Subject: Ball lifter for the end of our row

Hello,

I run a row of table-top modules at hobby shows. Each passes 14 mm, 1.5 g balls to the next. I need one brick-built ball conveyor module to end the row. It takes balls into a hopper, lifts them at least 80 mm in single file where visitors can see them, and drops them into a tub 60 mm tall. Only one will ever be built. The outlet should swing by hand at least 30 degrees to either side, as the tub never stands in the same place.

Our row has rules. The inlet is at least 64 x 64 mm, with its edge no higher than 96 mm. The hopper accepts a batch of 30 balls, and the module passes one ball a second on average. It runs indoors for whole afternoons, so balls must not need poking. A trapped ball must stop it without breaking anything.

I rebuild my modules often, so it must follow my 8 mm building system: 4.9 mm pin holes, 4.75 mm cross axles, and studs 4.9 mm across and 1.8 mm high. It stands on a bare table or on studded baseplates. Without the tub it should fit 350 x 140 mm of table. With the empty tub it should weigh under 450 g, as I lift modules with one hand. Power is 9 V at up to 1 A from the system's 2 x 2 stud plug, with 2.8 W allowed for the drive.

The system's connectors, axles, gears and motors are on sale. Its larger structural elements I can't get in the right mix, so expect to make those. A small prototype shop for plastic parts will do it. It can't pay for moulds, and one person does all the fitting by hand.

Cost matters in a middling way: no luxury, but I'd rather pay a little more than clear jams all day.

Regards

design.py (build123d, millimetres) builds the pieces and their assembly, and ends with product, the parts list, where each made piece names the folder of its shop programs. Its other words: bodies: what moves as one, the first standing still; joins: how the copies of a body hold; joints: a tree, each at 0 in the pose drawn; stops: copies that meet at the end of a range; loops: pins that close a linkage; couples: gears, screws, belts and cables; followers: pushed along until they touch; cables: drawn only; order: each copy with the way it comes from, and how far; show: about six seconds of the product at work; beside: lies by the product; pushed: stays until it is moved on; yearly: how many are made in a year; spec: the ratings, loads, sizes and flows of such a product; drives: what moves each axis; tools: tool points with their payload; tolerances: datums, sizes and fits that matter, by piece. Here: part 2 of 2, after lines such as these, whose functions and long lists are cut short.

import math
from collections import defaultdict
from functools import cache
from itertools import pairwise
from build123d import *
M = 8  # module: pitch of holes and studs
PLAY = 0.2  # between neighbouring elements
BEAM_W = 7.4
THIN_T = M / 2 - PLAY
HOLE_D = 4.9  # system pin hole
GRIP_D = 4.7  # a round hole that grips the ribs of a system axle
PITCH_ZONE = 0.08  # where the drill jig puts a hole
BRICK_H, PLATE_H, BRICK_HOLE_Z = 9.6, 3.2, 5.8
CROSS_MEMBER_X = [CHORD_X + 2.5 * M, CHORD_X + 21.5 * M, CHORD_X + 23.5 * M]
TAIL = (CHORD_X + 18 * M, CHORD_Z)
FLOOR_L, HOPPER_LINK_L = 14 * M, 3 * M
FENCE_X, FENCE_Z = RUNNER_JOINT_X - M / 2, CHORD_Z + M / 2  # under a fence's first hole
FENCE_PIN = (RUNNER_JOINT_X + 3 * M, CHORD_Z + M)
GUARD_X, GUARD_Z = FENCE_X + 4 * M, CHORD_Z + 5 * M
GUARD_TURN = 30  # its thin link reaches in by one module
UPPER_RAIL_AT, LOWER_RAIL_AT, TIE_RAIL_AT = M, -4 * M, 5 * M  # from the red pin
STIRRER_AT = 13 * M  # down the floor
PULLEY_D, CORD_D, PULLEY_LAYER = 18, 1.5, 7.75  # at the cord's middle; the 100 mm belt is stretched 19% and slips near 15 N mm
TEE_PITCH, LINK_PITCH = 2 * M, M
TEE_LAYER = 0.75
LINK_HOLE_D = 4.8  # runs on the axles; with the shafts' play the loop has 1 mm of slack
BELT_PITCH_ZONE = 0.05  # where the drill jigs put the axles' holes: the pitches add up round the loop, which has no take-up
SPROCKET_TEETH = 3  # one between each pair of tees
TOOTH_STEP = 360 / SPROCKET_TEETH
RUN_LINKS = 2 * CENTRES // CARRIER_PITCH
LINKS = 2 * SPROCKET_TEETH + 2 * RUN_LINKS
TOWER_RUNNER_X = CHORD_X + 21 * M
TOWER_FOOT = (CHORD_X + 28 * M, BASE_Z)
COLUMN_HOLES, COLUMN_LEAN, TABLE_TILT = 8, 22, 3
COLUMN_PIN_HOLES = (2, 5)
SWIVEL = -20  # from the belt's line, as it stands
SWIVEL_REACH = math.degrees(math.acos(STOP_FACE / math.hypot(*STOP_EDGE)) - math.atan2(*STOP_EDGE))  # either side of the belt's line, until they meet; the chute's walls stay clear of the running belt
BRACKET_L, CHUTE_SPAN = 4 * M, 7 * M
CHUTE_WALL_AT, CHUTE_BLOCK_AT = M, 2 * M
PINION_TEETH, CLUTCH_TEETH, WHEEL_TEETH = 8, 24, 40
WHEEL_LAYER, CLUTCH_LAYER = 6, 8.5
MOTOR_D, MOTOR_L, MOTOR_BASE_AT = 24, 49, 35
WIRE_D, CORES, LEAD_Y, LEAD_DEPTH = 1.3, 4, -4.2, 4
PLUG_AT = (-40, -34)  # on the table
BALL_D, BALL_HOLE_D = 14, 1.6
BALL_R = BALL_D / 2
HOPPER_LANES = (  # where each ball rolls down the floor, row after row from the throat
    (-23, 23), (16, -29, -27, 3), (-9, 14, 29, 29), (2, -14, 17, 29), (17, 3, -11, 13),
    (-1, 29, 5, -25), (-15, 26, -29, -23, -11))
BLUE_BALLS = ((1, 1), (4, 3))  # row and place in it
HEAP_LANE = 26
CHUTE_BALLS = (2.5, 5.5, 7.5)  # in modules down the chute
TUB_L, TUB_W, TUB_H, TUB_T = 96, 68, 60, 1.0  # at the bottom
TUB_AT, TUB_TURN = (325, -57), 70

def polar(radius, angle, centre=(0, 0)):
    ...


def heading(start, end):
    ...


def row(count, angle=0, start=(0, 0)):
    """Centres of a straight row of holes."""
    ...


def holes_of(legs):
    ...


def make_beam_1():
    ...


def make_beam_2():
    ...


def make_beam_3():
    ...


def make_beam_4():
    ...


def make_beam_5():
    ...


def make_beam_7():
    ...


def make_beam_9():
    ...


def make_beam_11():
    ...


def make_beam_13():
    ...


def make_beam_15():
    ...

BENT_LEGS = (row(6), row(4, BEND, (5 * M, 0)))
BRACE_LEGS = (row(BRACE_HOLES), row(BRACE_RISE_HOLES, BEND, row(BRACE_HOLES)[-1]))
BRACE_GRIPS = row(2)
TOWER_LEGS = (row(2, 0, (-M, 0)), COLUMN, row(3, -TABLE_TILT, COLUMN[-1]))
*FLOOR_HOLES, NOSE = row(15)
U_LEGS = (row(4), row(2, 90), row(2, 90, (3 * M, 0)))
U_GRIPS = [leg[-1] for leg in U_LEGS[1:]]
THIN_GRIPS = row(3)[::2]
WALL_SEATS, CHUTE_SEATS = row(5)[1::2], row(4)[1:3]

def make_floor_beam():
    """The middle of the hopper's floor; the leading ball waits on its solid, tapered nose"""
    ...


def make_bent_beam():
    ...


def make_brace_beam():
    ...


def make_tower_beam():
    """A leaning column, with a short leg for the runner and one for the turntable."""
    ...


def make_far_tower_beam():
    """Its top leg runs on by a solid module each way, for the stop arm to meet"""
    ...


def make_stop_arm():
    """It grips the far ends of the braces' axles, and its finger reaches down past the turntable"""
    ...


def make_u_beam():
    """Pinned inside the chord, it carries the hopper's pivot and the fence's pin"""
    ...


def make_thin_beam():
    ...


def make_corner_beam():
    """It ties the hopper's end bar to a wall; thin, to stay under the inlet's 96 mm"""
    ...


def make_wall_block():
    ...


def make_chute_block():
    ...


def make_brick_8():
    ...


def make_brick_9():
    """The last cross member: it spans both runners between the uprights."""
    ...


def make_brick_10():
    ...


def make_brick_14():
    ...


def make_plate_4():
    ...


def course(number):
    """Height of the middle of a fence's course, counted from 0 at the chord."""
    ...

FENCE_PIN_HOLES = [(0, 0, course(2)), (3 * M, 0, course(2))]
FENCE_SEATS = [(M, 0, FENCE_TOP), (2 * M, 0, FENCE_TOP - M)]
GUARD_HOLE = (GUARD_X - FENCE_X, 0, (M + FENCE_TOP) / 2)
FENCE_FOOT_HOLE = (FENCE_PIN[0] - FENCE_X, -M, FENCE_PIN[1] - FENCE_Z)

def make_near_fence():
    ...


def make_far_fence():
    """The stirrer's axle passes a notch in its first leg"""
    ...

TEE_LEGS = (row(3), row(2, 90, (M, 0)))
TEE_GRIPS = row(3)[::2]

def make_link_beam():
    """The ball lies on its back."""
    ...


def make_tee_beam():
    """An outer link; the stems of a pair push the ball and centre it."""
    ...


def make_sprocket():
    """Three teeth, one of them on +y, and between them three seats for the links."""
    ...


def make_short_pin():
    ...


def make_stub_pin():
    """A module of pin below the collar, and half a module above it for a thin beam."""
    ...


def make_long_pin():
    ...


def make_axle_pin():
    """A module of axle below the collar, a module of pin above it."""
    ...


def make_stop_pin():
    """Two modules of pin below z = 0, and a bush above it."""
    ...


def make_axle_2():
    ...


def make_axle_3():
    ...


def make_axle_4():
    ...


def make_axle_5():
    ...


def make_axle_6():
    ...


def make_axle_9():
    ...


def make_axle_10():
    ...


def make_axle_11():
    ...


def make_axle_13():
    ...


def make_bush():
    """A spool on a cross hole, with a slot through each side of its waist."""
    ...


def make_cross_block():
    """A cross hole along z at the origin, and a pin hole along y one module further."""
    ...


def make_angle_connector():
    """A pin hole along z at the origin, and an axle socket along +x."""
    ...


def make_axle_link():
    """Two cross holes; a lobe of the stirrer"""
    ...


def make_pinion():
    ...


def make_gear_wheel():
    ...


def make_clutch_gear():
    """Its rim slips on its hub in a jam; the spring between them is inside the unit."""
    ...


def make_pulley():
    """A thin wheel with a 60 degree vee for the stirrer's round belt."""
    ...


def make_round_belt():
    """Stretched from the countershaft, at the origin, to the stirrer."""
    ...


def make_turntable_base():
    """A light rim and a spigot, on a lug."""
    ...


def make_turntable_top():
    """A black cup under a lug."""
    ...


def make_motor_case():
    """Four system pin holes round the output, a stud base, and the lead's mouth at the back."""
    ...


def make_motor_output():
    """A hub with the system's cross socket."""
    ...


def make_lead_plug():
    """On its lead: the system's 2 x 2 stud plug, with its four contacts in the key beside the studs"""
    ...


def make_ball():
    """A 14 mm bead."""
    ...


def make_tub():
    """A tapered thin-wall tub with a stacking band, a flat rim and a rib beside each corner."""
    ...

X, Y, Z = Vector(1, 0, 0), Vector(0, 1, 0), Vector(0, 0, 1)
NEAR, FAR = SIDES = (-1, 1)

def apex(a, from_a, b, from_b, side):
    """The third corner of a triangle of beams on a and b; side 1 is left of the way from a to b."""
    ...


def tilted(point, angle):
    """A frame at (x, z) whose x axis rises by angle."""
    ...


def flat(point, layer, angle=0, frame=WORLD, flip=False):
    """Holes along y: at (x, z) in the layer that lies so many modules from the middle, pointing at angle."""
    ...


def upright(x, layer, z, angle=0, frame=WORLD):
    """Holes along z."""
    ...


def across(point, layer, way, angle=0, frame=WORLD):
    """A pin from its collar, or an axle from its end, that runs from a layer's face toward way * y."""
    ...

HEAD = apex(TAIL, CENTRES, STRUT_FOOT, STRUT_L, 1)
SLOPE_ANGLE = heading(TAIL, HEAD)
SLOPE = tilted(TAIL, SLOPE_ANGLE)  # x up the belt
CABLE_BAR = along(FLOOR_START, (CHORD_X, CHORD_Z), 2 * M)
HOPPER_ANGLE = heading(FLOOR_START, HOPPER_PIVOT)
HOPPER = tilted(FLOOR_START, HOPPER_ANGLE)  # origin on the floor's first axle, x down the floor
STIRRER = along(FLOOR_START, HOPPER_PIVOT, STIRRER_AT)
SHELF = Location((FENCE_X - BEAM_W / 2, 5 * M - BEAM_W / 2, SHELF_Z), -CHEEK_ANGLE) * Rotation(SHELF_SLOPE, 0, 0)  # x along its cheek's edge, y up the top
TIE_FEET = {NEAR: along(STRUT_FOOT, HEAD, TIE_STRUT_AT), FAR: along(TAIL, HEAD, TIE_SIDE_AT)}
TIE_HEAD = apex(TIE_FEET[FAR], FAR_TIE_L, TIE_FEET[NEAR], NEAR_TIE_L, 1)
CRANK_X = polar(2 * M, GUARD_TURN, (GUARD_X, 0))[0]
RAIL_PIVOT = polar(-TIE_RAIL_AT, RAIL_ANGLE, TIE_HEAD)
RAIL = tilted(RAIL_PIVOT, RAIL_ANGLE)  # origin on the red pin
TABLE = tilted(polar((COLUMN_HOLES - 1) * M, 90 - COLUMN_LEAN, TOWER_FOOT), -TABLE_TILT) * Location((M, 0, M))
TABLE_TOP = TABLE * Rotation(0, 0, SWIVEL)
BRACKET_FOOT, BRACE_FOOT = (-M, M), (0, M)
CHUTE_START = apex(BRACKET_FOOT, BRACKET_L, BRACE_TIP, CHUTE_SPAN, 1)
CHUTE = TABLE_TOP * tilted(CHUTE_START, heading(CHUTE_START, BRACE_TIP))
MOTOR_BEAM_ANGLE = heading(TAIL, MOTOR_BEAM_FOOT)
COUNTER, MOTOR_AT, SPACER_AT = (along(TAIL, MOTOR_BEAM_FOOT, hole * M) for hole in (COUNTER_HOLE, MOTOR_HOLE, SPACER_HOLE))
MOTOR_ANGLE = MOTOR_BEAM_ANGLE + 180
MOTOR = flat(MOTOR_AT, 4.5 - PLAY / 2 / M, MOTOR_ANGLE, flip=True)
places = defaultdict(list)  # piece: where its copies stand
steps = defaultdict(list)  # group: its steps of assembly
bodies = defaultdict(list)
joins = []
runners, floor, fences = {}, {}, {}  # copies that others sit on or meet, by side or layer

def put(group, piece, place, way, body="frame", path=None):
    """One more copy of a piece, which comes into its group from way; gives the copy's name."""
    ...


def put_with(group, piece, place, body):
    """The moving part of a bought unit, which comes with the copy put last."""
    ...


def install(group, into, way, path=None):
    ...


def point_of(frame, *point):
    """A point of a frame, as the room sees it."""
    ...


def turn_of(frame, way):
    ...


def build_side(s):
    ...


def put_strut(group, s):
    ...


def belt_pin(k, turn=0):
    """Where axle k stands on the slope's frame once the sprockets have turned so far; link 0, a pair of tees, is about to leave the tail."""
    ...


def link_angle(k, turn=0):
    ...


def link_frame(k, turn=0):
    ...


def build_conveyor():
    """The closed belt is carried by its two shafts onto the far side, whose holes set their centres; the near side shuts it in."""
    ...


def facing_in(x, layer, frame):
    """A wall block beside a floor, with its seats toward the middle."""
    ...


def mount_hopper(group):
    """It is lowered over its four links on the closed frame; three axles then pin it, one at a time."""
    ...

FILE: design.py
# ---- Tower and chute

def build_tower():
    group, up = "tower", turn_of(TABLE, Z)
    put(group, "Turntable base", TABLE, up)
    put_with(group, "Turntable top", TABLE_TOP, "chute")
    for x in (-M, M):
        put(group, "Long pin", across((x, -M), -0.5, 1, frame=TABLE), -Y)
    put(group, "Beam 7", flat(TOWER_FOOT, 0, 90 - COLUMN_LEAN), -Y)
    for hole in COLUMN_PIN_HOLES:
        put(group, "Long pin", across(polar(hole * M, 90 - COLUMN_LEAN, TOWER_FOOT), -0.5, 1), -Y)
    for s in SIDES:
        put(group, "Tower beam" if s == NEAR else "Far tower beam", flat(TOWER_FOOT, s), s * Y)
        for point in row(2, 180, TOWER_FOOT):
            put(group, "Short pin", across(point, 1.5 * s, s), s * Y)
        runners["tower", s] = put(group, "Brick 8", upright(TOWER_RUNNER_X, 2 * s, 0), s * Y)
    build_chute(group)
    return group


def build_chute(group):
    """Bracket, braces and floor make a triangle on the turntable; the walls stand on a block at each side of the floor."""
    side, up = turn_of(TABLE_TOP, Y), turn_of(CHUTE, Z)

    def part(piece, place, way):
        return put(group, piece, place, way, "chute")

    part("Long pin", across(BRACKET_FOOT, -0.5, 1, frame=TABLE_TOP), -side)
    brace_holes = row(2, 0, BRACE_FOOT)
    for hole in brace_holes:
        part("Black axle 5", across(hole, -2.5, 1, frame=TABLE_TOP), -side)
    part("Beam 9", flat((0, 0), 0, frame=CHUTE), up)
    for at in (0, CHUTE_SPAN):
        part("Long pin", across((at, 0), -0.5, 1, frame=CHUTE), -side)
    for seat, _ in CHUTE_SEATS:
        part("Black axle 4", across((CHUTE_BLOCK_AT + seat, 0), -2, 1, frame=CHUTE), -side)
    for s in SIDES:
        out = s * side
        part("Beam 5", flat(BRACKET_FOOT, s, heading(BRACKET_FOOT, CHUTE_START), TABLE_TOP), out)
        part("Brace beam", flat(BRACE_FOOT, s, frame=TABLE_TOP), out)
        if s == NEAR:
            for hole in brace_holes:
                part("Bush", flat(hole, 2 * s, frame=TABLE_TOP), out)
        else:
            part("Stop arm", flat(BRACE_FOOT, 2 * s, frame=TABLE_TOP, flip=True), out)
        part("Beam 4", flat((CHUTE_BLOCK_AT + M, 0), s, frame=CHUTE), out)
        part("Chute block", facing_in(CHUTE_BLOCK_AT, 2 * s, CHUTE), out)
        for piece, at in (("Long pin", CHUTE_BLOCK_AT), ("Short pin", CHUTE_BLOCK_AT + 3 * M)):
            part(piece, upright(at, 2 * s, M / 2, frame=CHUTE), up)
        part("Beam 7", upright(CHUTE_WALL_AT, 2 * s, M, frame=CHUTE), up)
        part("Short pin", upright(CHUTE_WALL_AT + 2 * M, 2 * s, 1.5 * M, frame=CHUTE), up)
        part("Beam 3", upright(CHUTE_WALL_AT, 2 * s, 2 * M, frame=CHUTE), up)


# ---- Motor and gears

def meshing(teeth, toward, mate_teeth, mate_angle):
    """How far a gear is turned to mesh with a mate that lies in direction toward and is turned by mate_angle."""
    return toward + 180 / teeth + (toward + 180 - mate_angle) * mate_teeth / teeth


COUNTER_ANGLE = meshing(PINION_TEETH, MOTOR_ANGLE, WHEEL_TEETH, SLOPE_ANGLE)
OUTPUT_ANGLE = meshing(PINION_TEETH, MOTOR_ANGLE, CLUTCH_TEETH, COUNTER_ANGLE)


def build_gears(group):
    """The motor's beam and an outer beam carry all three shafts; the outer one stands on two pins and on the tail shaft."""
    put(group, "Gear wheel", flat(TAIL, WHEEL_LAYER, SLOPE_ANGLE), Y, "tail shaft")
    for body, at, angle, shaft, first, piece in (("countershaft", COUNTER, COUNTER_ANGLE, "Black axle 5", 4, "Pinion"), ("motor output", MOTOR_AT, OUTPUT_ANGLE, "Axle 6", 3.5, "Bush")):
        put(f"{body} axle", shaft, across(at, first, 1, angle), Y, body)
        put(f"{body} axle", piece, flat(at, WHEEL_LAYER, angle), Y, body)
        install(f"{body} axle", group, Y)
    for point in row(2, MOTOR_BEAM_ANGLE, SPACER_AT):
        put(group, "Long pin", across(point, WHEEL_LAYER - 0.5, 1), Y)
    put(group, "Beam 2", flat(SPACER_AT, WHEEL_LAYER, MOTOR_BEAM_ANGLE), Y)
    put(group, "Beam 9", flat(TAIL, WHEEL_LAYER + 1, MOTOR_BEAM_ANGLE), Y)
    build_stirrer_drive(group)
    put(group, "Pinion", flat(MOTOR_AT, CLUTCH_LAYER, OUTPUT_ANGLE), Y, "motor output")
    put(group, "Clutch gear", flat(COUNTER, CLUTCH_LAYER, COUNTER_ANGLE, flip=True), Y, "countershaft")
    put(group, "Bush", flat(TAIL, -5, SLOPE_ANGLE), -Y, "tail shaft")
    for s in SIDES:
        put(group, "Bush", flat(HEAD, 4 * s, SLOPE_ANGLE), s * Y, "head shaft")


def build_stirrer_drive(group):
    put(group, "Pulley", flat(COUNTER, PULLEY_LAYER, COUNTER_ANGLE), Y, "countershaft")
    put(group, "Pulley", flat(STIRRER, PULLEY_LAYER, HOPPER_ANGLE), Y, "stirrer")
    band = put(group, "Round belt", flat(COUNTER, PULLEY_LAYER, heading(COUNTER, STIRRER)), Y)
    steps[group][-1] = {"put": [band], "in_place": "wound"}  # it is stretched over the pulleys' rims


# ---- Throat and rails

def build_throat(group, s):
    """The fence is pushed on from the side, and stands on the chord. A three-hole beam tops the near one."""
    def at(hole, height):
        return upright(FENCE_X + hole * M, 5 * s, FENCE_Z + height)

    put(group, "Axle pin", across(FENCE_PIN, 3.5 * s, s), s * Y)
    fences[s] = put(group, "Near fence" if s == NEAR else "Far fence", at(0, 0), s * Y)
    put(group, "Black axle 3" if s == NEAR else "Black axle 4", at(2, M), Z)
    put(group, "Dark bush", at(2, course(2)), Z)
    if s == NEAR:
        put(group, "Short pin", at(3, 3 * M), Z)
        put(group, "Beam 3", at(2, course(3)), Z)
        put(group, "Black axle 3", at(1, 2 * M), Z)
    put(group, "Black bush", at(1 if s == NEAR else 2, course(4)), Z)
    put(group, "Axle 6", at(4, 1.25 * M), Z)


def build_rail(into, s):
    """Two lengths on a short link. The guard carries the red pin, and a tie holds the upper length."""
    group, out = "near rail" if s == NEAR else "far rail", s * Y
    put(group, "Light beam 3", flat((-M, 0), 3 * s, frame=RAIL), out)
    for at, piece in ((-M, "Short pin"), (0, "Red pin"), (UPPER_RAIL_AT, "Short pin")):
        put(group, piece, across((at, 0), 2.5 * s, s, frame=RAIL), -out)
    put(group, "Rail 11", flat((UPPER_RAIL_AT, 0), 2 * s, frame=RAIL), -out)
    put(group, "Rail 5", flat((LOWER_RAIL_AT, 0), 2 * s, frame=RAIL), -out)
    put(group, "Long pin" if s == NEAR else "Short pin", across(TIE_HEAD, 2.5 * s, s), out)
    put(group, "Light cross block", upright(CRANK_X, 4 * s, RAIL_PIVOT[1]), out)
    put(group, "Axle 3", upright(CRANK_X, 4 * s, RAIL_PIVOT[1] - 2.5 * M), Z)
    put(group, "Thin beam", upright(GUARD_X, 5 * s, GUARD_Z, -s * GUARD_TURN), -Z)
    install(group, into, Z)
    if s == NEAR:
        put(into, "Spacer", flat(TIE_HEAD, -3), out)
    piece, layer = ("Beam 5", -4) if s == NEAR else ("Light beam 4", 3)
    put(into, "Short pin", across(TIE_FEET[s], layer - s / 2, s), out)
    put(into, piece, flat(TIE_HEAD, layer, heading(TIE_HEAD, TIE_FEET[s])), out)


def build_module():
    group = "module"
    install(build_side(FAR), group, Y)
    put(group, "Motor case", MOTOR, -Y)
    put_with(group, "Motor output", MOTOR * Rotation(0, 0, MOTOR_ANGLE - OUTPUT_ANGLE), "motor output")
    install(build_conveyor(), group, -Y)
    put_strut(group, NEAR)
    install(build_side(NEAR), group, -Y)
    install(build_tower(), group, X)
    first, middle, last = CROSS_MEMBER_X
    member = put(group, "Brick 9", upright(last, -4.5, BRICK_H, 90), Z, path=[3 * Z, 1.5 * M * X, -15 * M * Y])
    joins.extend([member, runners[kind, s], "press"] for kind in ("short", "tower") for s in SIDES)
    for x, kinds in ((middle, ("short", "tower")), (first, ("long",))):
        member = put(group, "Brick 10", upright(x, -4.5, BRICK_H, 90), Z, path=[3 * Z, -15 * M * Y])
        joins.extend([member, runners[kind, s], "press"] for kind in kinds for s in SIDES)
    mount_hopper(group)
    for s in SIDES:
        build_throat(group, s)
        build_rail(group, s)
    build_gears(group)
    put(group, "Lead plug", Location((*PLUG_AT, 0), 90), Z)
    put(group, "Tub", Location((*TUB_AT, 0), TUB_TURN), X)


# ---- Balls

BALL_Z = BEAM_W / 2 + BALL_R  # over the holes of the beam that it lies on


def put_ball(centre, rests_on=(), body="frame", colour="Red"):
    tumble = 70 * sum(len(places[f"{c} ball"]) for c in ("Red", "Blue", "Green"))
    ball = put("module", f"{colour} ball", Location(centre, (0, 0, tumble)), Z, body)
    joins.extend([ball, other, "rests"] for other in rests_on)
    return ball


def ball_seat(k, turn=0, gap=0):
    """Where a ball lies on link k, against the two stems behind it."""
    bend = link_angle(k - 1, turn) - link_angle(k, turn)
    stem = polar(M, bend + 90, polar(-TEE_PITCH / 2, bend))
    from_stem = BEAM_W / 2 + math.sqrt(BALL_R**2 - (TEE_LAYER * M - THIN_T / 2) ** 2) + gap
    x, z = apex(stem, from_stem, (0, 0), BALL_Z + gap, 1)  # on the link's round end
    if x > 0:  # on its flat back
        z = BALL_Z + gap
        x = stem[0] + math.sqrt(from_stem**2 - (z - stem[1]) ** 2)
    return point_of(link_frame(k, turn), x, 0, z)


def on_slope(point):
    return point_of(SLOPE, point[0], 0, point[1])


def run_until(start, way, reach):
    """How far a point goes from start along way until it comes within reach of the origin."""
    nearest = -start.dot(way) / way.dot(way)
    return nearest - math.sqrt(reach**2 - (start + way * nearest).length ** 2) / way.length


def cheek_stop(y):
    """How far down the floor a ball rolls in lane y until it meets the edge of a cheek."""
    to_shelf = SHELF.inverse() * HOPPER
    start, way = (v.project_to_plane(Plane.YZ) for v in (point_of(to_shelf, 0, abs(y), BALL_Z), turn_of(to_shelf, X)))
    return run_until(start, way, BALL_R)


def fill_hopper():
    """Each ball rolls straight down the floor until a cheek or another ball stops it."""
    lying = {}
    for number, lanes in enumerate(HOPPER_LANES):
        for place, y in enumerate(lanes):
            stops = [(x - math.sqrt(BALL_D**2 - (y - lane) ** 2), ball) for ball, (x, lane) in lying.items() if abs(y - lane) < BALL_D]
            x, stop = min([*stops, (cheek_stop(y), fences[math.copysign(1, y)])])
            colour = "Blue" if (number, place) in BLUE_BALLS else "Red"
            lying[put_ball(point_of(HOPPER, x, y, BALL_Z), (floor[round(y / M)], stop), colour=colour)] = (x, y)


def heap():
    """Two balls that have climbed the far cheek, and lean on the ball at its edge."""
    lane, down = max(HOPPER_LANES[0]), (turn_of(SHELF, Z).cross(Y)).normalized()
    first = point_of(HOPPER, cheek_stop(lane), lane, BALL_Z)
    start = point_of(SHELF, 0, 0, BALL_R)
    start += turn_of(SHELF, X) * ((HEAP_LANE - start.Y) / turn_of(SHELF, X).Y)
    lower = start + down * run_until(start - first, down, BALL_D + PLAY)
    return {"lower heaped ball": lower, "upper heaped ball": lower - down * (BALL_D + PLAY)}


HEAPED = heap()
CREST_LINK = RUN_LINKS + 1
STIRRED = {NEAR: "near stirred ball", FAR: "far stirred ball"}
WAITING_BALL = point_of(HOPPER, FLOOR_L + M - 3, 0, BALL_Z)


def load_balls():
    fill_hopper()
    for body, centre in HEAPED.items():
        put_ball(centre, body=body)
    for s in SIDES:  # one ball lies on each of the stirrer's lobes
        put_ball(point_of(HOPPER, STIRRER_AT, s * M, BALL_Z), body=STIRRED[s])
    put_ball(WAITING_BALL, body="waiting ball")
    for k in range(1, CREST_LINK + 1, 2):
        put_ball(ball_seat(k), body=f"ball on link {k}", colour="Green" if k == 1 else "Red")
    for number, modules in enumerate(CHUTE_BALLS, 1):
        put_ball(point_of(CHUTE, modules * M, 0, BALL_Z), body=f"chute ball {number}")


build_module()
load_balls()


# ======== Pieces

DARK, LIGHT, BLACK = "#565a55 plastic", "#a3a8a4 plastic", "#1f2123 plastic"
BLUE, RED, GREEN, WHITE = "#0a62b4 plastic", "#c8101e plastic", "#45a512 plastic", "#ecebe4 plastic"
ACETAL, NYLON = "acetal (POM)", "PA12"
PRINTED = {  # piece: shape, dye
    **{f"Beam {n}": (f"beam_{n}", DARK) for n in (2, 3, 4, 5, 7, 9, 11, 13, 15)},
    **{f"Black beam {n}": (f"beam_{n}", BLACK) for n in (1, 4, 9, 15)},
    **{f"Light beam {n}": (f"beam_{n}", LIGHT) for n in (3, 4)},
    **{f"Rail {n}": (f"beam_{n}", LIGHT) for n in (5, 11)},
    "Spacer": ("beam_1", LIGHT),
    "Floor beam": ("floor_beam", DARK),
    "Bent beam": ("bent_beam", DARK),
    "Brace beam": ("brace_beam", DARK),
    "Tower beam": ("tower_beam", DARK),
    "Far tower beam": ("far_tower_beam", DARK),
    "Stop arm": ("stop_arm", DARK),
    "U beam": ("u_beam", DARK),
    "Thin beam": ("thin_beam", LIGHT),
    "Corner beam": ("corner_beam", DARK),
    "Wall block": ("wall_block", DARK),
    "Chute block": ("chute_block", DARK),
    "Near fence": ("near_fence", DARK),
    "Far fence": ("far_fence", DARK),
    **{f"Brick {n}": (f"brick_{n}", DARK) for n in (8, 9, 10, 14)},
    "Plate 4": ("plate_4", DARK),
    "Link beam": ("link_beam", LIGHT),
    "Tee beam": ("tee_beam", BLACK),
    "Sprocket": ("sprocket", BLACK),
}
SOLD_AS = {  # shape: the element of the building system, and its material
    "short_pin": ("friction pin, 2 modules", ACETAL),
    "stub_pin": ("friction pin, 1.5 modules", ACETAL),
    "long_pin": ("friction pin, 3 modules", ACETAL),
    "axle_pin": ("axle pin with friction ridges", ACETAL),
    "stop_pin": ("friction pin, 3 modules, with stop bush", ACETAL),
    **{f"axle_{n}": (f"cross axle, {n} modules", ACETAL) for n in range(2, 14)},
    "bush": ("bush for a cross axle", "ABS"),
    "cross_block": ("cross block, 2 modules", "ABS"),
    "angle_connector": ("axle connector with a pin hole", "ABS"),
    "axle_link": ("link with two cross holes", "ABS"),
    "pinion": (f"spur gear, {PINION_TEETH} teeth, module 1", ACETAL),
    "gear_wheel": (f"spur gear, {WHEEL_TEETH} teeth, module 1", "ABS"),
    "clutch_gear": (f"clutch gear, {CLUTCH_TEETH} teeth, module 1, slips at 25 to 50 N mm", ACETAL),
    "pulley": (f"pulley {PULLEY_D} for a round belt", "ABS"),
    **dict.fromkeys(("turntable_base", "turntable_top"), ("small turntable, its halves clipped together with friction", "ABS")),
    **dict.fromkeys(("motor_case", "motor_output"), ("medium gear motor 9 V 2.8 W, 405 rpm, 36 mN m, 110 mN m stalled, with thermistor, suppression capacitor and lead", "ABS")),
}
BOUGHT = {  # piece: shape, colour
    "Short pin": ("short_pin", BLACK),
    "Blue pin": ("stub_pin", BLUE),
    "Long pin": ("long_pin", BLACK),
    "Red pin": ("long_pin", RED),
    "Axle pin": ("axle_pin", BLACK),
    "Post": ("stop_pin", BLACK),
    **{f"Axle {n}": (f"axle_{n}", LIGHT) for n in (3, 6, 13)},
    **{f"Axle {n}": (f"axle_{n}", DARK) for n in (9, 10, 11)},
    **{f"Black axle {n}": (f"axle_{n}", BLACK) for n in (2, 3, 4, 5)},
    "Bush": ("bush", LIGHT),
    "Dark bush": ("bush", DARK),
    "Black bush": ("bush", BLACK),
    "Cross block": ("cross_block", DARK),
    "Light cross block": ("cross_block", LIGHT),
    "Angle connector": ("angle_connector", DARK),
    "Axle link": ("axle_link", BLACK),
    "Pinion": ("pinion", DARK),
    "Gear wheel": ("gear_wheel", LIGHT),
    "Clutch gear": ("clutch_gear", WHITE),
    "Pulley": ("pulley", LIGHT),
    "Turntable base": ("turntable_base", LIGHT),
    "Turntable top": ("turntable_top", BLACK),
    "Motor case": ("motor_case", LIGHT),
    "Motor output": ("motor_output", "#e07818 plastic"),
}
pieces = {name: {"folder": shape, "material": NYLON, "finish": colour} for name, (shape, colour) in PRINTED.items()}
pieces |= {name: {"bought": f"building-system {SOLD_AS[shape][0]}", "material": SOLD_AS[shape][1], "finish": colour} for name, (shape, colour) in BOUGHT.items()}
pieces["Motor case"]["grams"], pieces["Motor output"]["grams"] = 29, 0.4  # 31 g with its plug
pieces |= {
    "Round belt": {"bought": "round silicone drive belt 1.5 mm, 50 Shore A, endless, 100 long", "material": "silicone", "finish": "black rubber", "grams": 0.2, "flexible": True},
    "Lead plug": {"bought": "four-pole stud plug 9 V 1 A, on its flat lead", "material": "ABS", "finish": DARK, "grams": 1.6},
    "Tub": {"bought": "household tub 0.4 l, without its lid", "material": "PP", "finish": WHITE},
    **{f"{name} ball": {"bought": "bead 14 mm", "material": "ABS", "finish": colour, "grams": 1.5, "prop": True}
       for name, colour in (("Red", RED), ("Blue", BLUE), ("Green", GREEN))},
}


# ======== Joins: pins snap into their holes, axles are gripped by cross holes, grip holes and seats

def without(holes, others):
    return [hole for hole in holes if hole not in others]


def on_side(s, points):
    return [(x, s * y, z) for x, y, z in points]


PIN_HOLES = {
    **{f"beam_{n}": row(n) for n in range(1, 16)},
    **{f"brick_{n}": [(x, 0, BRICK_HOLE_Z) for x, _ in row(n)[1:]] for n in (8, 9, 10, 14)},
    "floor_beam": FLOOR_HOLES,
    "bent_beam": holes_of(BENT_LEGS),
    "brace_beam": without(holes_of(BRACE_LEGS), BRACE_GRIPS),
    **dict.fromkeys(("tower_beam", "far_tower_beam"), holes_of(TOWER_LEGS)),
    "u_beam": U_LEGS[0],
    "thin_beam": without(row(3), THIN_GRIPS),
    "corner_beam": row(5),
    "tee_beam": without(holes_of(TEE_LEGS), TEE_GRIPS),
    "wall_block": without(row(5), WALL_SEATS),
    "chute_block": without(row(4), CHUTE_SEATS),
    "near_fence": on_side(NEAR, [*FENCE_PIN_HOLES, FENCE_FOOT_HOLE]),
    "far_fence": [*FENCE_PIN_HOLES, FENCE_FOOT_HOLE],
    "cross_block": [(M, 0)],
    "angle_connector": [(0, 0)],
    "turntable_base": [(x, 0, -M) for x in (-M, 0, M)],
    "turntable_top": [(x, 0, M) for x in (-M, 0, M)],
    "motor_case": [(*polar(M, angle), -M / 2) for angle in range(0, 360, 90)],
}
AXLE_HOLES = {
    **dict.fromkeys(("bush", "cross_block", "sprocket", "pinion", "gear_wheel", "clutch_gear", "pulley"), [(0, 0)]),
    **dict.fromkeys(("brace_beam", "stop_arm"), BRACE_GRIPS),
    "u_beam": U_GRIPS,
    "thin_beam": THIN_GRIPS,
    "tee_beam": TEE_GRIPS,
    "wall_block": [(x, -BEAM_W / 2) for x, _ in WALL_SEATS],
    "chute_block": [(x, -BEAM_W / 2) for x, _ in CHUTE_SEATS],
    **dict.fromkeys(("near_fence", "far_fence"), [GUARD_HOLE, *[(x, y, z - M / 2) for x, y, z in FENCE_SEATS]]),
    "axle_link": row(2),
    "angle_connector": [(M, 0)],
    "motor_output": [(0, 0, -M / 2)],
}


def shank(*modules):
    return [(0, 0, (k + 0.5) * M) for k in modules]


PIN_ENDS = {"short_pin": shank(-1, 0), "stub_pin": shank(-1, -0.25), "long_pin": shank(-1), "axle_pin": shank(0)}
PIN_MIDDLES = {"long_pin": shank(0, 1), "stop_pin": shank(-2, -1)}  # these grip; the lip at their end snaps too
AXLE_SHANKS = {**{f"axle_{n}": shank(*[k / 2 for k in range(2 * n - 1)]) for n in range(2, 14)}, "axle_pin": shank(-1)}


def stations(table):
    """Each copy that the table knows, with each of its points as the room sees it."""
    return [(f"{name}-{number}", tuple(point_of(place, *point)))
            for name, (shape, _) in (PRINTED | BOUGHT).items() for number, place in enumerate(places[name], 1) for point in table.get(shape, ())]


def fasten(shanks, holes, how):
    sockets = stations(holes)
    pairs = [(copy, other) for copy, point in stations(shanks) for other, centre in sockets if math.dist(point, centre) < M / 3]
    joins.extend([*pair, how] for pair in dict.fromkeys(pairs))


fasten(PIN_ENDS, PIN_HOLES, "snap")
fasten(PIN_MIDDLES, PIN_HOLES, "press")
fasten(AXLE_SHANKS, AXLE_HOLES, "press")


# ======== Joints

def hinge(name, on, moves, at, axis=-Y, **more):
    return {"name": name, "type": "hinge", "on": on, "moves": moves, "at": list(at), "axis": list(axis), **more}


def in_plane(point):
    return (point[0], 0, point[1])


FIRST_LINK = LINKS - SPROCKET_TEETH  # has just run onto the tail sprocket
CHAIN = [(FIRST_LINK + k) % LINKS for k in range(1, LINKS)]
LINK_SWING, WRAP = 70, 180

joints = [
    hinge("tail", "frame", "tail shaft", in_plane(TAIL)),
    hinge("head", "frame", "head shaft", in_plane(HEAD)),
    hinge("stirrer", "frame", "stirrer", in_plane(STIRRER)),
    hinge("countershaft", "frame", "countershaft", in_plane(COUNTER)),
    hinge("motor output", "frame", "motor output", MOTOR.position),
    hinge("swivel", "frame", "chute", TABLE.position, turn_of(TABLE, Z), range=[s * SWIVEL_REACH - SWIVEL for s in SIDES], holds_by=["Turntable base-1", "Turntable top-1"]),
    hinge("belt", "frame", f"link {FIRST_LINK}", in_plane(TAIL), limp=True, range=[-WRAP, 0]),
    *[hinge(f"pin {k}", f"link {(k - 1) % LINKS}", f"link {k}", on_slope(belt_pin(k)), limp=True, range=[-LINK_SWING, LINK_SWING]) for k in CHAIN],
]
couples = [  # the tail sprocket carries the belt; motor to tail shaft: 3 x 5
    {"follows": "belt", "drive": "tail", "ratio": 1, "between": [bodies[f"link {FIRST_LINK}"][0], "Sprocket-1"]},
    {"follows": "countershaft", "drive": "tail", "ratio": -WHEEL_TEETH / PINION_TEETH, "between": ["Pinion-1", "Gear wheel-1"]},
    {"follows": "stirrer", "drive": "countershaft", "between": ["Pulley-2", "Pulley-1"], "belt": "Round belt-1"},
    {"follows": "motor output", "drive": "countershaft", "ratio": -CLUTCH_TEETH / PINION_TEETH, "between": ["Pinion-2", "Clutch gear-1"]},
]
stops = [{"joint": "swivel", "at": s * SWIVEL_REACH - SWIVEL, "between": ["Stop arm-1", "Far tower beam-1"]} for s in SIDES]



TURNS = range(10, round(TOOTH_STEP) + 1, 10)
PICK_UP, TIP_OFF, LANDING = 90, 20, 90  # turn of the sprockets at which each happens
CHUTE_WAY = turn_of(CHUTE, X).project_to_plane(Plane.XY).normalized()
LIFT_OFF, TOSS = 9 * M, 10
CHUTE_LIP, ROLLING = 9.5 * M, 0.9


def belt_pose(turn):
    """Every hinge of the belt once the tail shaft has turned so far."""
    def bend(k, t):
        return (link_angle(k, t) - link_angle(k - 1, t) + 180) % 360 - 180

    return {"tail": -turn, **{f"pin {k}": round(bend(k, turn) - bend(k, 0), 2) for k in CHAIN}}


def picked_up(turn):
    share = min(max(2 * turn / PICK_UP - 1, 0), 1)
    return (WAITING_BALL + turn_of(HOPPER, X + Z / 2) * min(turn / 10, 1.5)) * (1 - share) + ball_seat(LINKS - 1, max(turn, PICK_UP), 2 * PLAY) * share


def tipped_off(turn):
    if turn <= TIP_OFF:
        return ball_seat(CREST_LINK, turn, 3 * PLAY * bool(turn))
    start, share = tipped_off(TIP_OFF), min((turn - TIP_OFF) / (LANDING - TIP_OFF), 1)
    x, _, z = point_of(CHUTE, M + max(turn - LANDING, 0) * ROLLING / 5, 0, BALL_Z + 2 * PLAY)
    return Vector(x - (x - start.X) * (1 - share) ** 3, 0, start.Z + (z - start.Z) * share**2)


def rolled_off(number):
    def path(turn):
        run = CHUTE_BALLS[number - 1] * M + turn * ROLLING
        place, share = point_of(CHUTE, min(run, CHUTE_LIP), 0, BALL_Z + PLAY * bool(turn)), min(max(run - CHUTE_LIP, 0) / (4 * M), 1)
        onward = CHUTE_WAY * (number - 1) * (BALL_D + 1)
        return place + onward * share + Z * (TUB_T + BALL_R + PLAY - place.Z) * share**2
    return path


def loose_ball(body, path, way, about, arm, lift=0):
    """A ball that lifts or rolls away along a line and swings about a point behind it; gives its joint's values at each turn."""
    poses = []
    for turn in TURNS:
        move = path(turn) - path(0)
        swing = math.asin(move.dot(about.cross(way)) / arm)
        poses.append({f"{body}.slide": round(max(move.dot(way) + arm * (1 - math.cos(swing)), 0), 2), f"{body}.turn": round(math.degrees(swing), 2)})
    slide, swing = max(lift, *[pose[f"{body}.slide"] for pose in poses]), max(pose[f"{body}.turn"] for pose in poses)
    joints.append({"name": body, "type": "turn-slide", "on": "frame", "moves": body, "at": list(path(0) - way * arm), "axis": list(way), "about": list(about), "loose": True,
                   "range": {"slide": [0, slide], "turn": [0, swing]}, "after": clear | {f"{body}.slide": slide}})
    clear.update({f"{body}.slide": slide, f"{body}.turn": swing})
    return poses


def stirred_ball(s):
    """A ball that is tossed each time its lobe comes up; gives its joint's value at each turn."""
    joints.append({"name": STIRRED[s], "type": "slide", "on": "frame", "moves": STIRRED[s], "at": list(point_of(HOPPER, STIRRER_AT, s * M, 0)), "axis": list(turn_of(HOPPER, Z)),
                   "loose": True, "range": [0, 2 * M], "after": dict(clear)})
    lobe_angles = [90 * s + turn * WHEEL_TEETH / PINION_TEETH for turn in TURNS]
    return [{STIRRED[s]: round(2 * PLAY + TOSS * math.sqrt(max(math.cos(math.radians(angle)), 0)), 2)} for angle in lobe_angles]


clear = {}
for k in range(1, CREST_LINK, 2):
    body = f"ball on link {k}"
    clear[body] = 4 * M
    joints.append({"name": body, "type": "slide", "on": f"link {k}", "moves": body, "at": list(ball_seat(k)), "axis": list(turn_of(SLOPE, X + Z).normalized()), "range": [0, clear[body]], "loose": True})
for body, centre in HEAPED.items():  # each lifts off square to the cheek's top
    joints.append({"name": body, "type": "slide", "on": "frame", "moves": body, "at": list(centre), "axis": list(turn_of(SHELF, Z)), "range": [0, 4 * M], "loose": True})
motions = [[belt_pose(turn) for turn in TURNS],
           *[loose_ball(f"chute ball {number}", rolled_off(number), CHUTE_WAY, Z.cross(CHUTE_WAY), 100 * M) for number in range(len(CHUTE_BALLS), 0, -1)],
           loose_ball(f"ball on link {CREST_LINK}", tipped_off, turn_of(tilted((0, 0), 50), X), Y, 11 * M, LIFT_OFF),
           loose_ball("waiting ball", picked_up, turn_of(tilted((0, 0), 95), X), Y, 4 * M, LIFT_OFF),
           *[stirred_ball(s) for s in SIDES]]

show = [*[{"move": {name: value for pose in poses for name, value in pose.items()}, "seconds": 0.4, "steady": True} for poses in zip(*motions)],
        {"move": {"swivel": -SWIVEL}, "seconds": 1}]


# ======== Lead

def lead_way():
    """The flat lead's middle line from the motor to the plug: point, heading, and the way across it."""
    def behind_motor(z, back=0):
        return point_of(MOTOR, 0, LEAD_Y - back, z)

    wide, away, free, bend = turn_of(MOTOR, X), turn_of(MOTOR, -Y), -MOTOR_L - 2, 4
    over_bar = Vector(CABLE_BAR[0], 2 * M, CABLE_BAR[1] + (BEAM_W + WIRE_D) / 2 + PLAY)
    return [(behind_motor(LEAD_DEPTH - MOTOR_L), -Y, wide), (behind_motor(free), -Y, wide), (behind_motor(free - bend, bend), away, wide),
            ((80, -4, 52), (-8, 4, 2), (-1, -2, 0)), ((36, 14, 61), (-8, 1, 1), -Y), (over_bar, (-4, 0, 1), -Y),
            ((-15, 22, 69), (-3, 0, -1), -Y), ((-38, 20, 53), (-1, 0, -2), -Y), ((-43, 18, 28), (0, -1, -5), (2, -1, 0)),
            ((PLUG_AT[0], -8, PLATE_H), -Y, X), ((PLUG_AT[0], PLUG_AT[1] + M, PLATE_H), -Y, X)]


# One rail: 9 V, 1 A from a battery box or speed regulator outside the module, whose switch stops it.
# The lead's two inner cores (C1, C2) go from the plug to the motor, through the thermistor inside it:
# 0.1 A running, 0.2 A with the clutch slipping, 0.85 A stalled. The two outer cores (9 V, 0 V) end in the motor unused. There is no brake, encoder or sensor.
cables = [{"d": WIRE_D, "finish": "#2a2c2e plastic",
           "through": [["frame", list(Vector(point) + Vector(wide).normalized() * (core - (CORES - 1) / 2) * WIRE_D), list(Vector(way).normalized())] for point, way, wide in lead_way()]}
          for core in range(CORES)]


if __name__ == "__main__":
    solid = cache(lambda make: make())

    def copies(piece, make):
        return [place * solid(make) for place in places[piece]]

    assembly = Compound(children=[
        *copies("Beam 2", make_beam_2),  # Beam 2
        *copies("Beam 3", make_beam_3),  # Beam 3
        *copies("Beam 4", make_beam_4),  # Beam 4
        *copies("Beam 5", make_beam_5),  # Beam 5
        *copies("Beam 7", make_beam_7),  # Beam 7
        *copies("Beam 9", make_beam_9),  # Beam 9
        *copies("Beam 11", make_beam_11),  # Beam 11
        *copies("Beam 13", make_beam_13),  # Beam 13
        *copies("Beam 15", make_beam_15),  # Beam 15
        *copies("Black beam 1", make_beam_1),  # Black beam 1
        *copies("Black beam 4", make_beam_4),  # Black beam 4
        *copies("Black beam 9", make_beam_9),  # Black beam 9
        *copies("Black beam 15", make_beam_15),  # Black beam 15
        *copies("Light beam 3", make_beam_3),  # Light beam 3
        *copies("Light beam 4", make_beam_4),  # Light beam 4
        *copies("Rail 5", make_beam_5),  # Rail 5
        *copies("Rail 11", make_beam_11),  # Rail 11
        *copies("Spacer", make_beam_1),  # Spacer
        *copies("Floor beam", make_floor_beam),  # Floor beam
        *copies("Bent beam", make_bent_beam),  # Bent beam
        *copies("Brace beam", make_brace_beam),  # Brace beam
        *copies("Tower beam", make_tower_beam),  # Tower beam
        *copies("Far tower beam", make_far_tower_beam),  # Far tower beam
        *copies("Stop arm", make_stop_arm),  # Stop arm
        *copies("U beam", make_u_beam),  # U beam
        *copies("Thin beam", make_thin_beam),  # Thin beam
        *copies("Corner beam", make_corner_beam),  # Corner beam
        *copies("Wall block", make_wall_block),  # Wall block
        *copies("Chute block", make_chute_block),  # Chute block
        *copies("Near fence", make_near_fence),  # Near fence
        *copies("Far fence", make_far_fence),  # Far fence
        *copies("Brick 8", make_brick_8),  # Brick 8
        *copies("Brick 9", make_brick_9),  # Brick 9
        *copies("Brick 10", make_brick_10),  # Brick 10
        *copies("Brick 14", make_brick_14),  # Brick 14
        *copies("Plate 4", make_plate_4),  # Plate 4
        *copies("Link beam", make_link_beam),  # Link beam
        *copies("Tee beam", make_tee_beam),  # Tee beam
        *copies("Sprocket", make_sprocket),  # Sprocket
        *copies("Short pin", make_short_pin),  # Short pin
        *copies("Blue pin", make_stub_pin),  # Blue pin
        *copies("Long pin", make_long_pin),  # Long pin
        *copies("Red pin", make_long_pin),  # Red pin
        *copies("Axle pin", make_axle_pin),  # Axle pin
        *copies("Post", make_stop_pin),  # Post
        *copies("Axle 3", make_axle_3),  # Axle 3
        *copies("Axle 6", make_axle_6),  # Axle 6
        *copies("Axle 13", make_axle_13),  # Axle 13
        *copies("Axle 9", make_axle_9),  # Axle 9
        *copies("Axle 10", make_axle_10),  # Axle 10
        *copies("Axle 11", make_axle_11),  # Axle 11
        *copies("Black axle 2", make_axle_2),  # Black axle 2
        *copies("Black axle 3", make_axle_3),  # Black axle 3
        *copies("Black axle 4", make_axle_4),  # Black axle 4
        *copies("Black axle 5", make_axle_5),  # Black axle 5
        *copies("Bush", make_bush),  # Bush
        *copies("Dark bush", make_bush),  # Dark bush
        *copies("Black bush", make_bush),  # Black bush
        *copies("Cross block", make_cross_block),  # Cross block
        *copies("Light cross block", make_cross_block),  # Light cross block

        *copies("Angle connector", make_angle_connector),  # Angle connector
        *copies("Axle link", make_axle_link),  # Axle link
        *copies("Pinion", make_pinion),  # Pinion
        *copies("Gear wheel", make_gear_wheel),  # Gear wheel
        *copies("Clutch gear", make_clutch_gear),  # Clutch gear
        *copies("Pulley", make_pulley),  # Pulley
        *copies("Turntable base", make_turntable_base),  # Turntable base
        *copies("Turntable top", make_turntable_top),  # Turntable top
        *copies("Motor case", make_motor_case),  # Motor case
        *copies("Motor output", make_motor_output),  # Motor output
        *copies("Round belt", make_round_belt),  # Round belt
        *copies("Lead plug", make_lead_plug),  # Lead plug
        *copies("Tub", make_tub),  # Tub
        *copies("Red ball", make_ball),  # Red ball
        *copies("Blue ball", make_ball),  # Blue ball
        *copies("Green ball", make_ball),  # Green ball
    ])


product = {
    "name": "Brick-built ball conveyor module",
    "yearly": 1,  # a hobbyist's one-off
    "pieces": pieces,
    "bodies": {"frame": bodies["frame"], **bodies},
    "joins": joins,
    "joints": joints,
    "stops": stops,
    "loops": [{"between": [f"link {CHAIN[-1]}", f"link {FIRST_LINK}"], "at": list(on_slope(belt_pin(FIRST_LINK))), "axis": list(Y)}],
    "couples": couples,
    "followers": [{"joint": "head", "between": ["Sprocket-2", bodies[f"link {CREST_LINK}"][0]], "pushed": True}],
    "drives": [{"joint": "tail", "by": ["Motor case-1", "Motor output-1"], "rated": 0.12, "peak": 0.18, "speed": 150}],  # the clutch slips at the peak
    "tools": [{"on": bodies["link 0"][0], "at": list(point_of(link_frame(0), TEE_PITCH / 2, TEE_LAYER * M, M)), "payload_kg": 0.01}],  # six balls on the slope, taken at one stem
    "tolerances": {name: {"datums": [[*PIN_HOLES[shape][0], 0]],  # pin holes keep the system's pitch
                          "features": [{"at": [*hole, 0], "d": HOLE_D, "position": PITCH_ZONE} for hole in PIN_HOLES[shape]]}
                   for name, (shape, _) in PRINTED.items() if "beam" in shape and len(PIN_HOLES.get(shape, ())) > 1}
    | {name: {"datums": [[*holes[0], 0]], "features": [{"at": [*hole, 0], "d": d, "position": BELT_PITCH_ZONE} for hole in holes]}  # and the belt keeps its length
       for name, holes, d in (("Link beam", row(2), LINK_HOLE_D), ("Tee beam", TEE_GRIPS, GRIP_D))},
    "cables": cables,
    "beside": ["Tub-1"],
    "order": steps["module"],
    "show": show,
    "spec": {"grams": 375, "volts": 9, "watts": 2.8, "use": "indoor"},
}
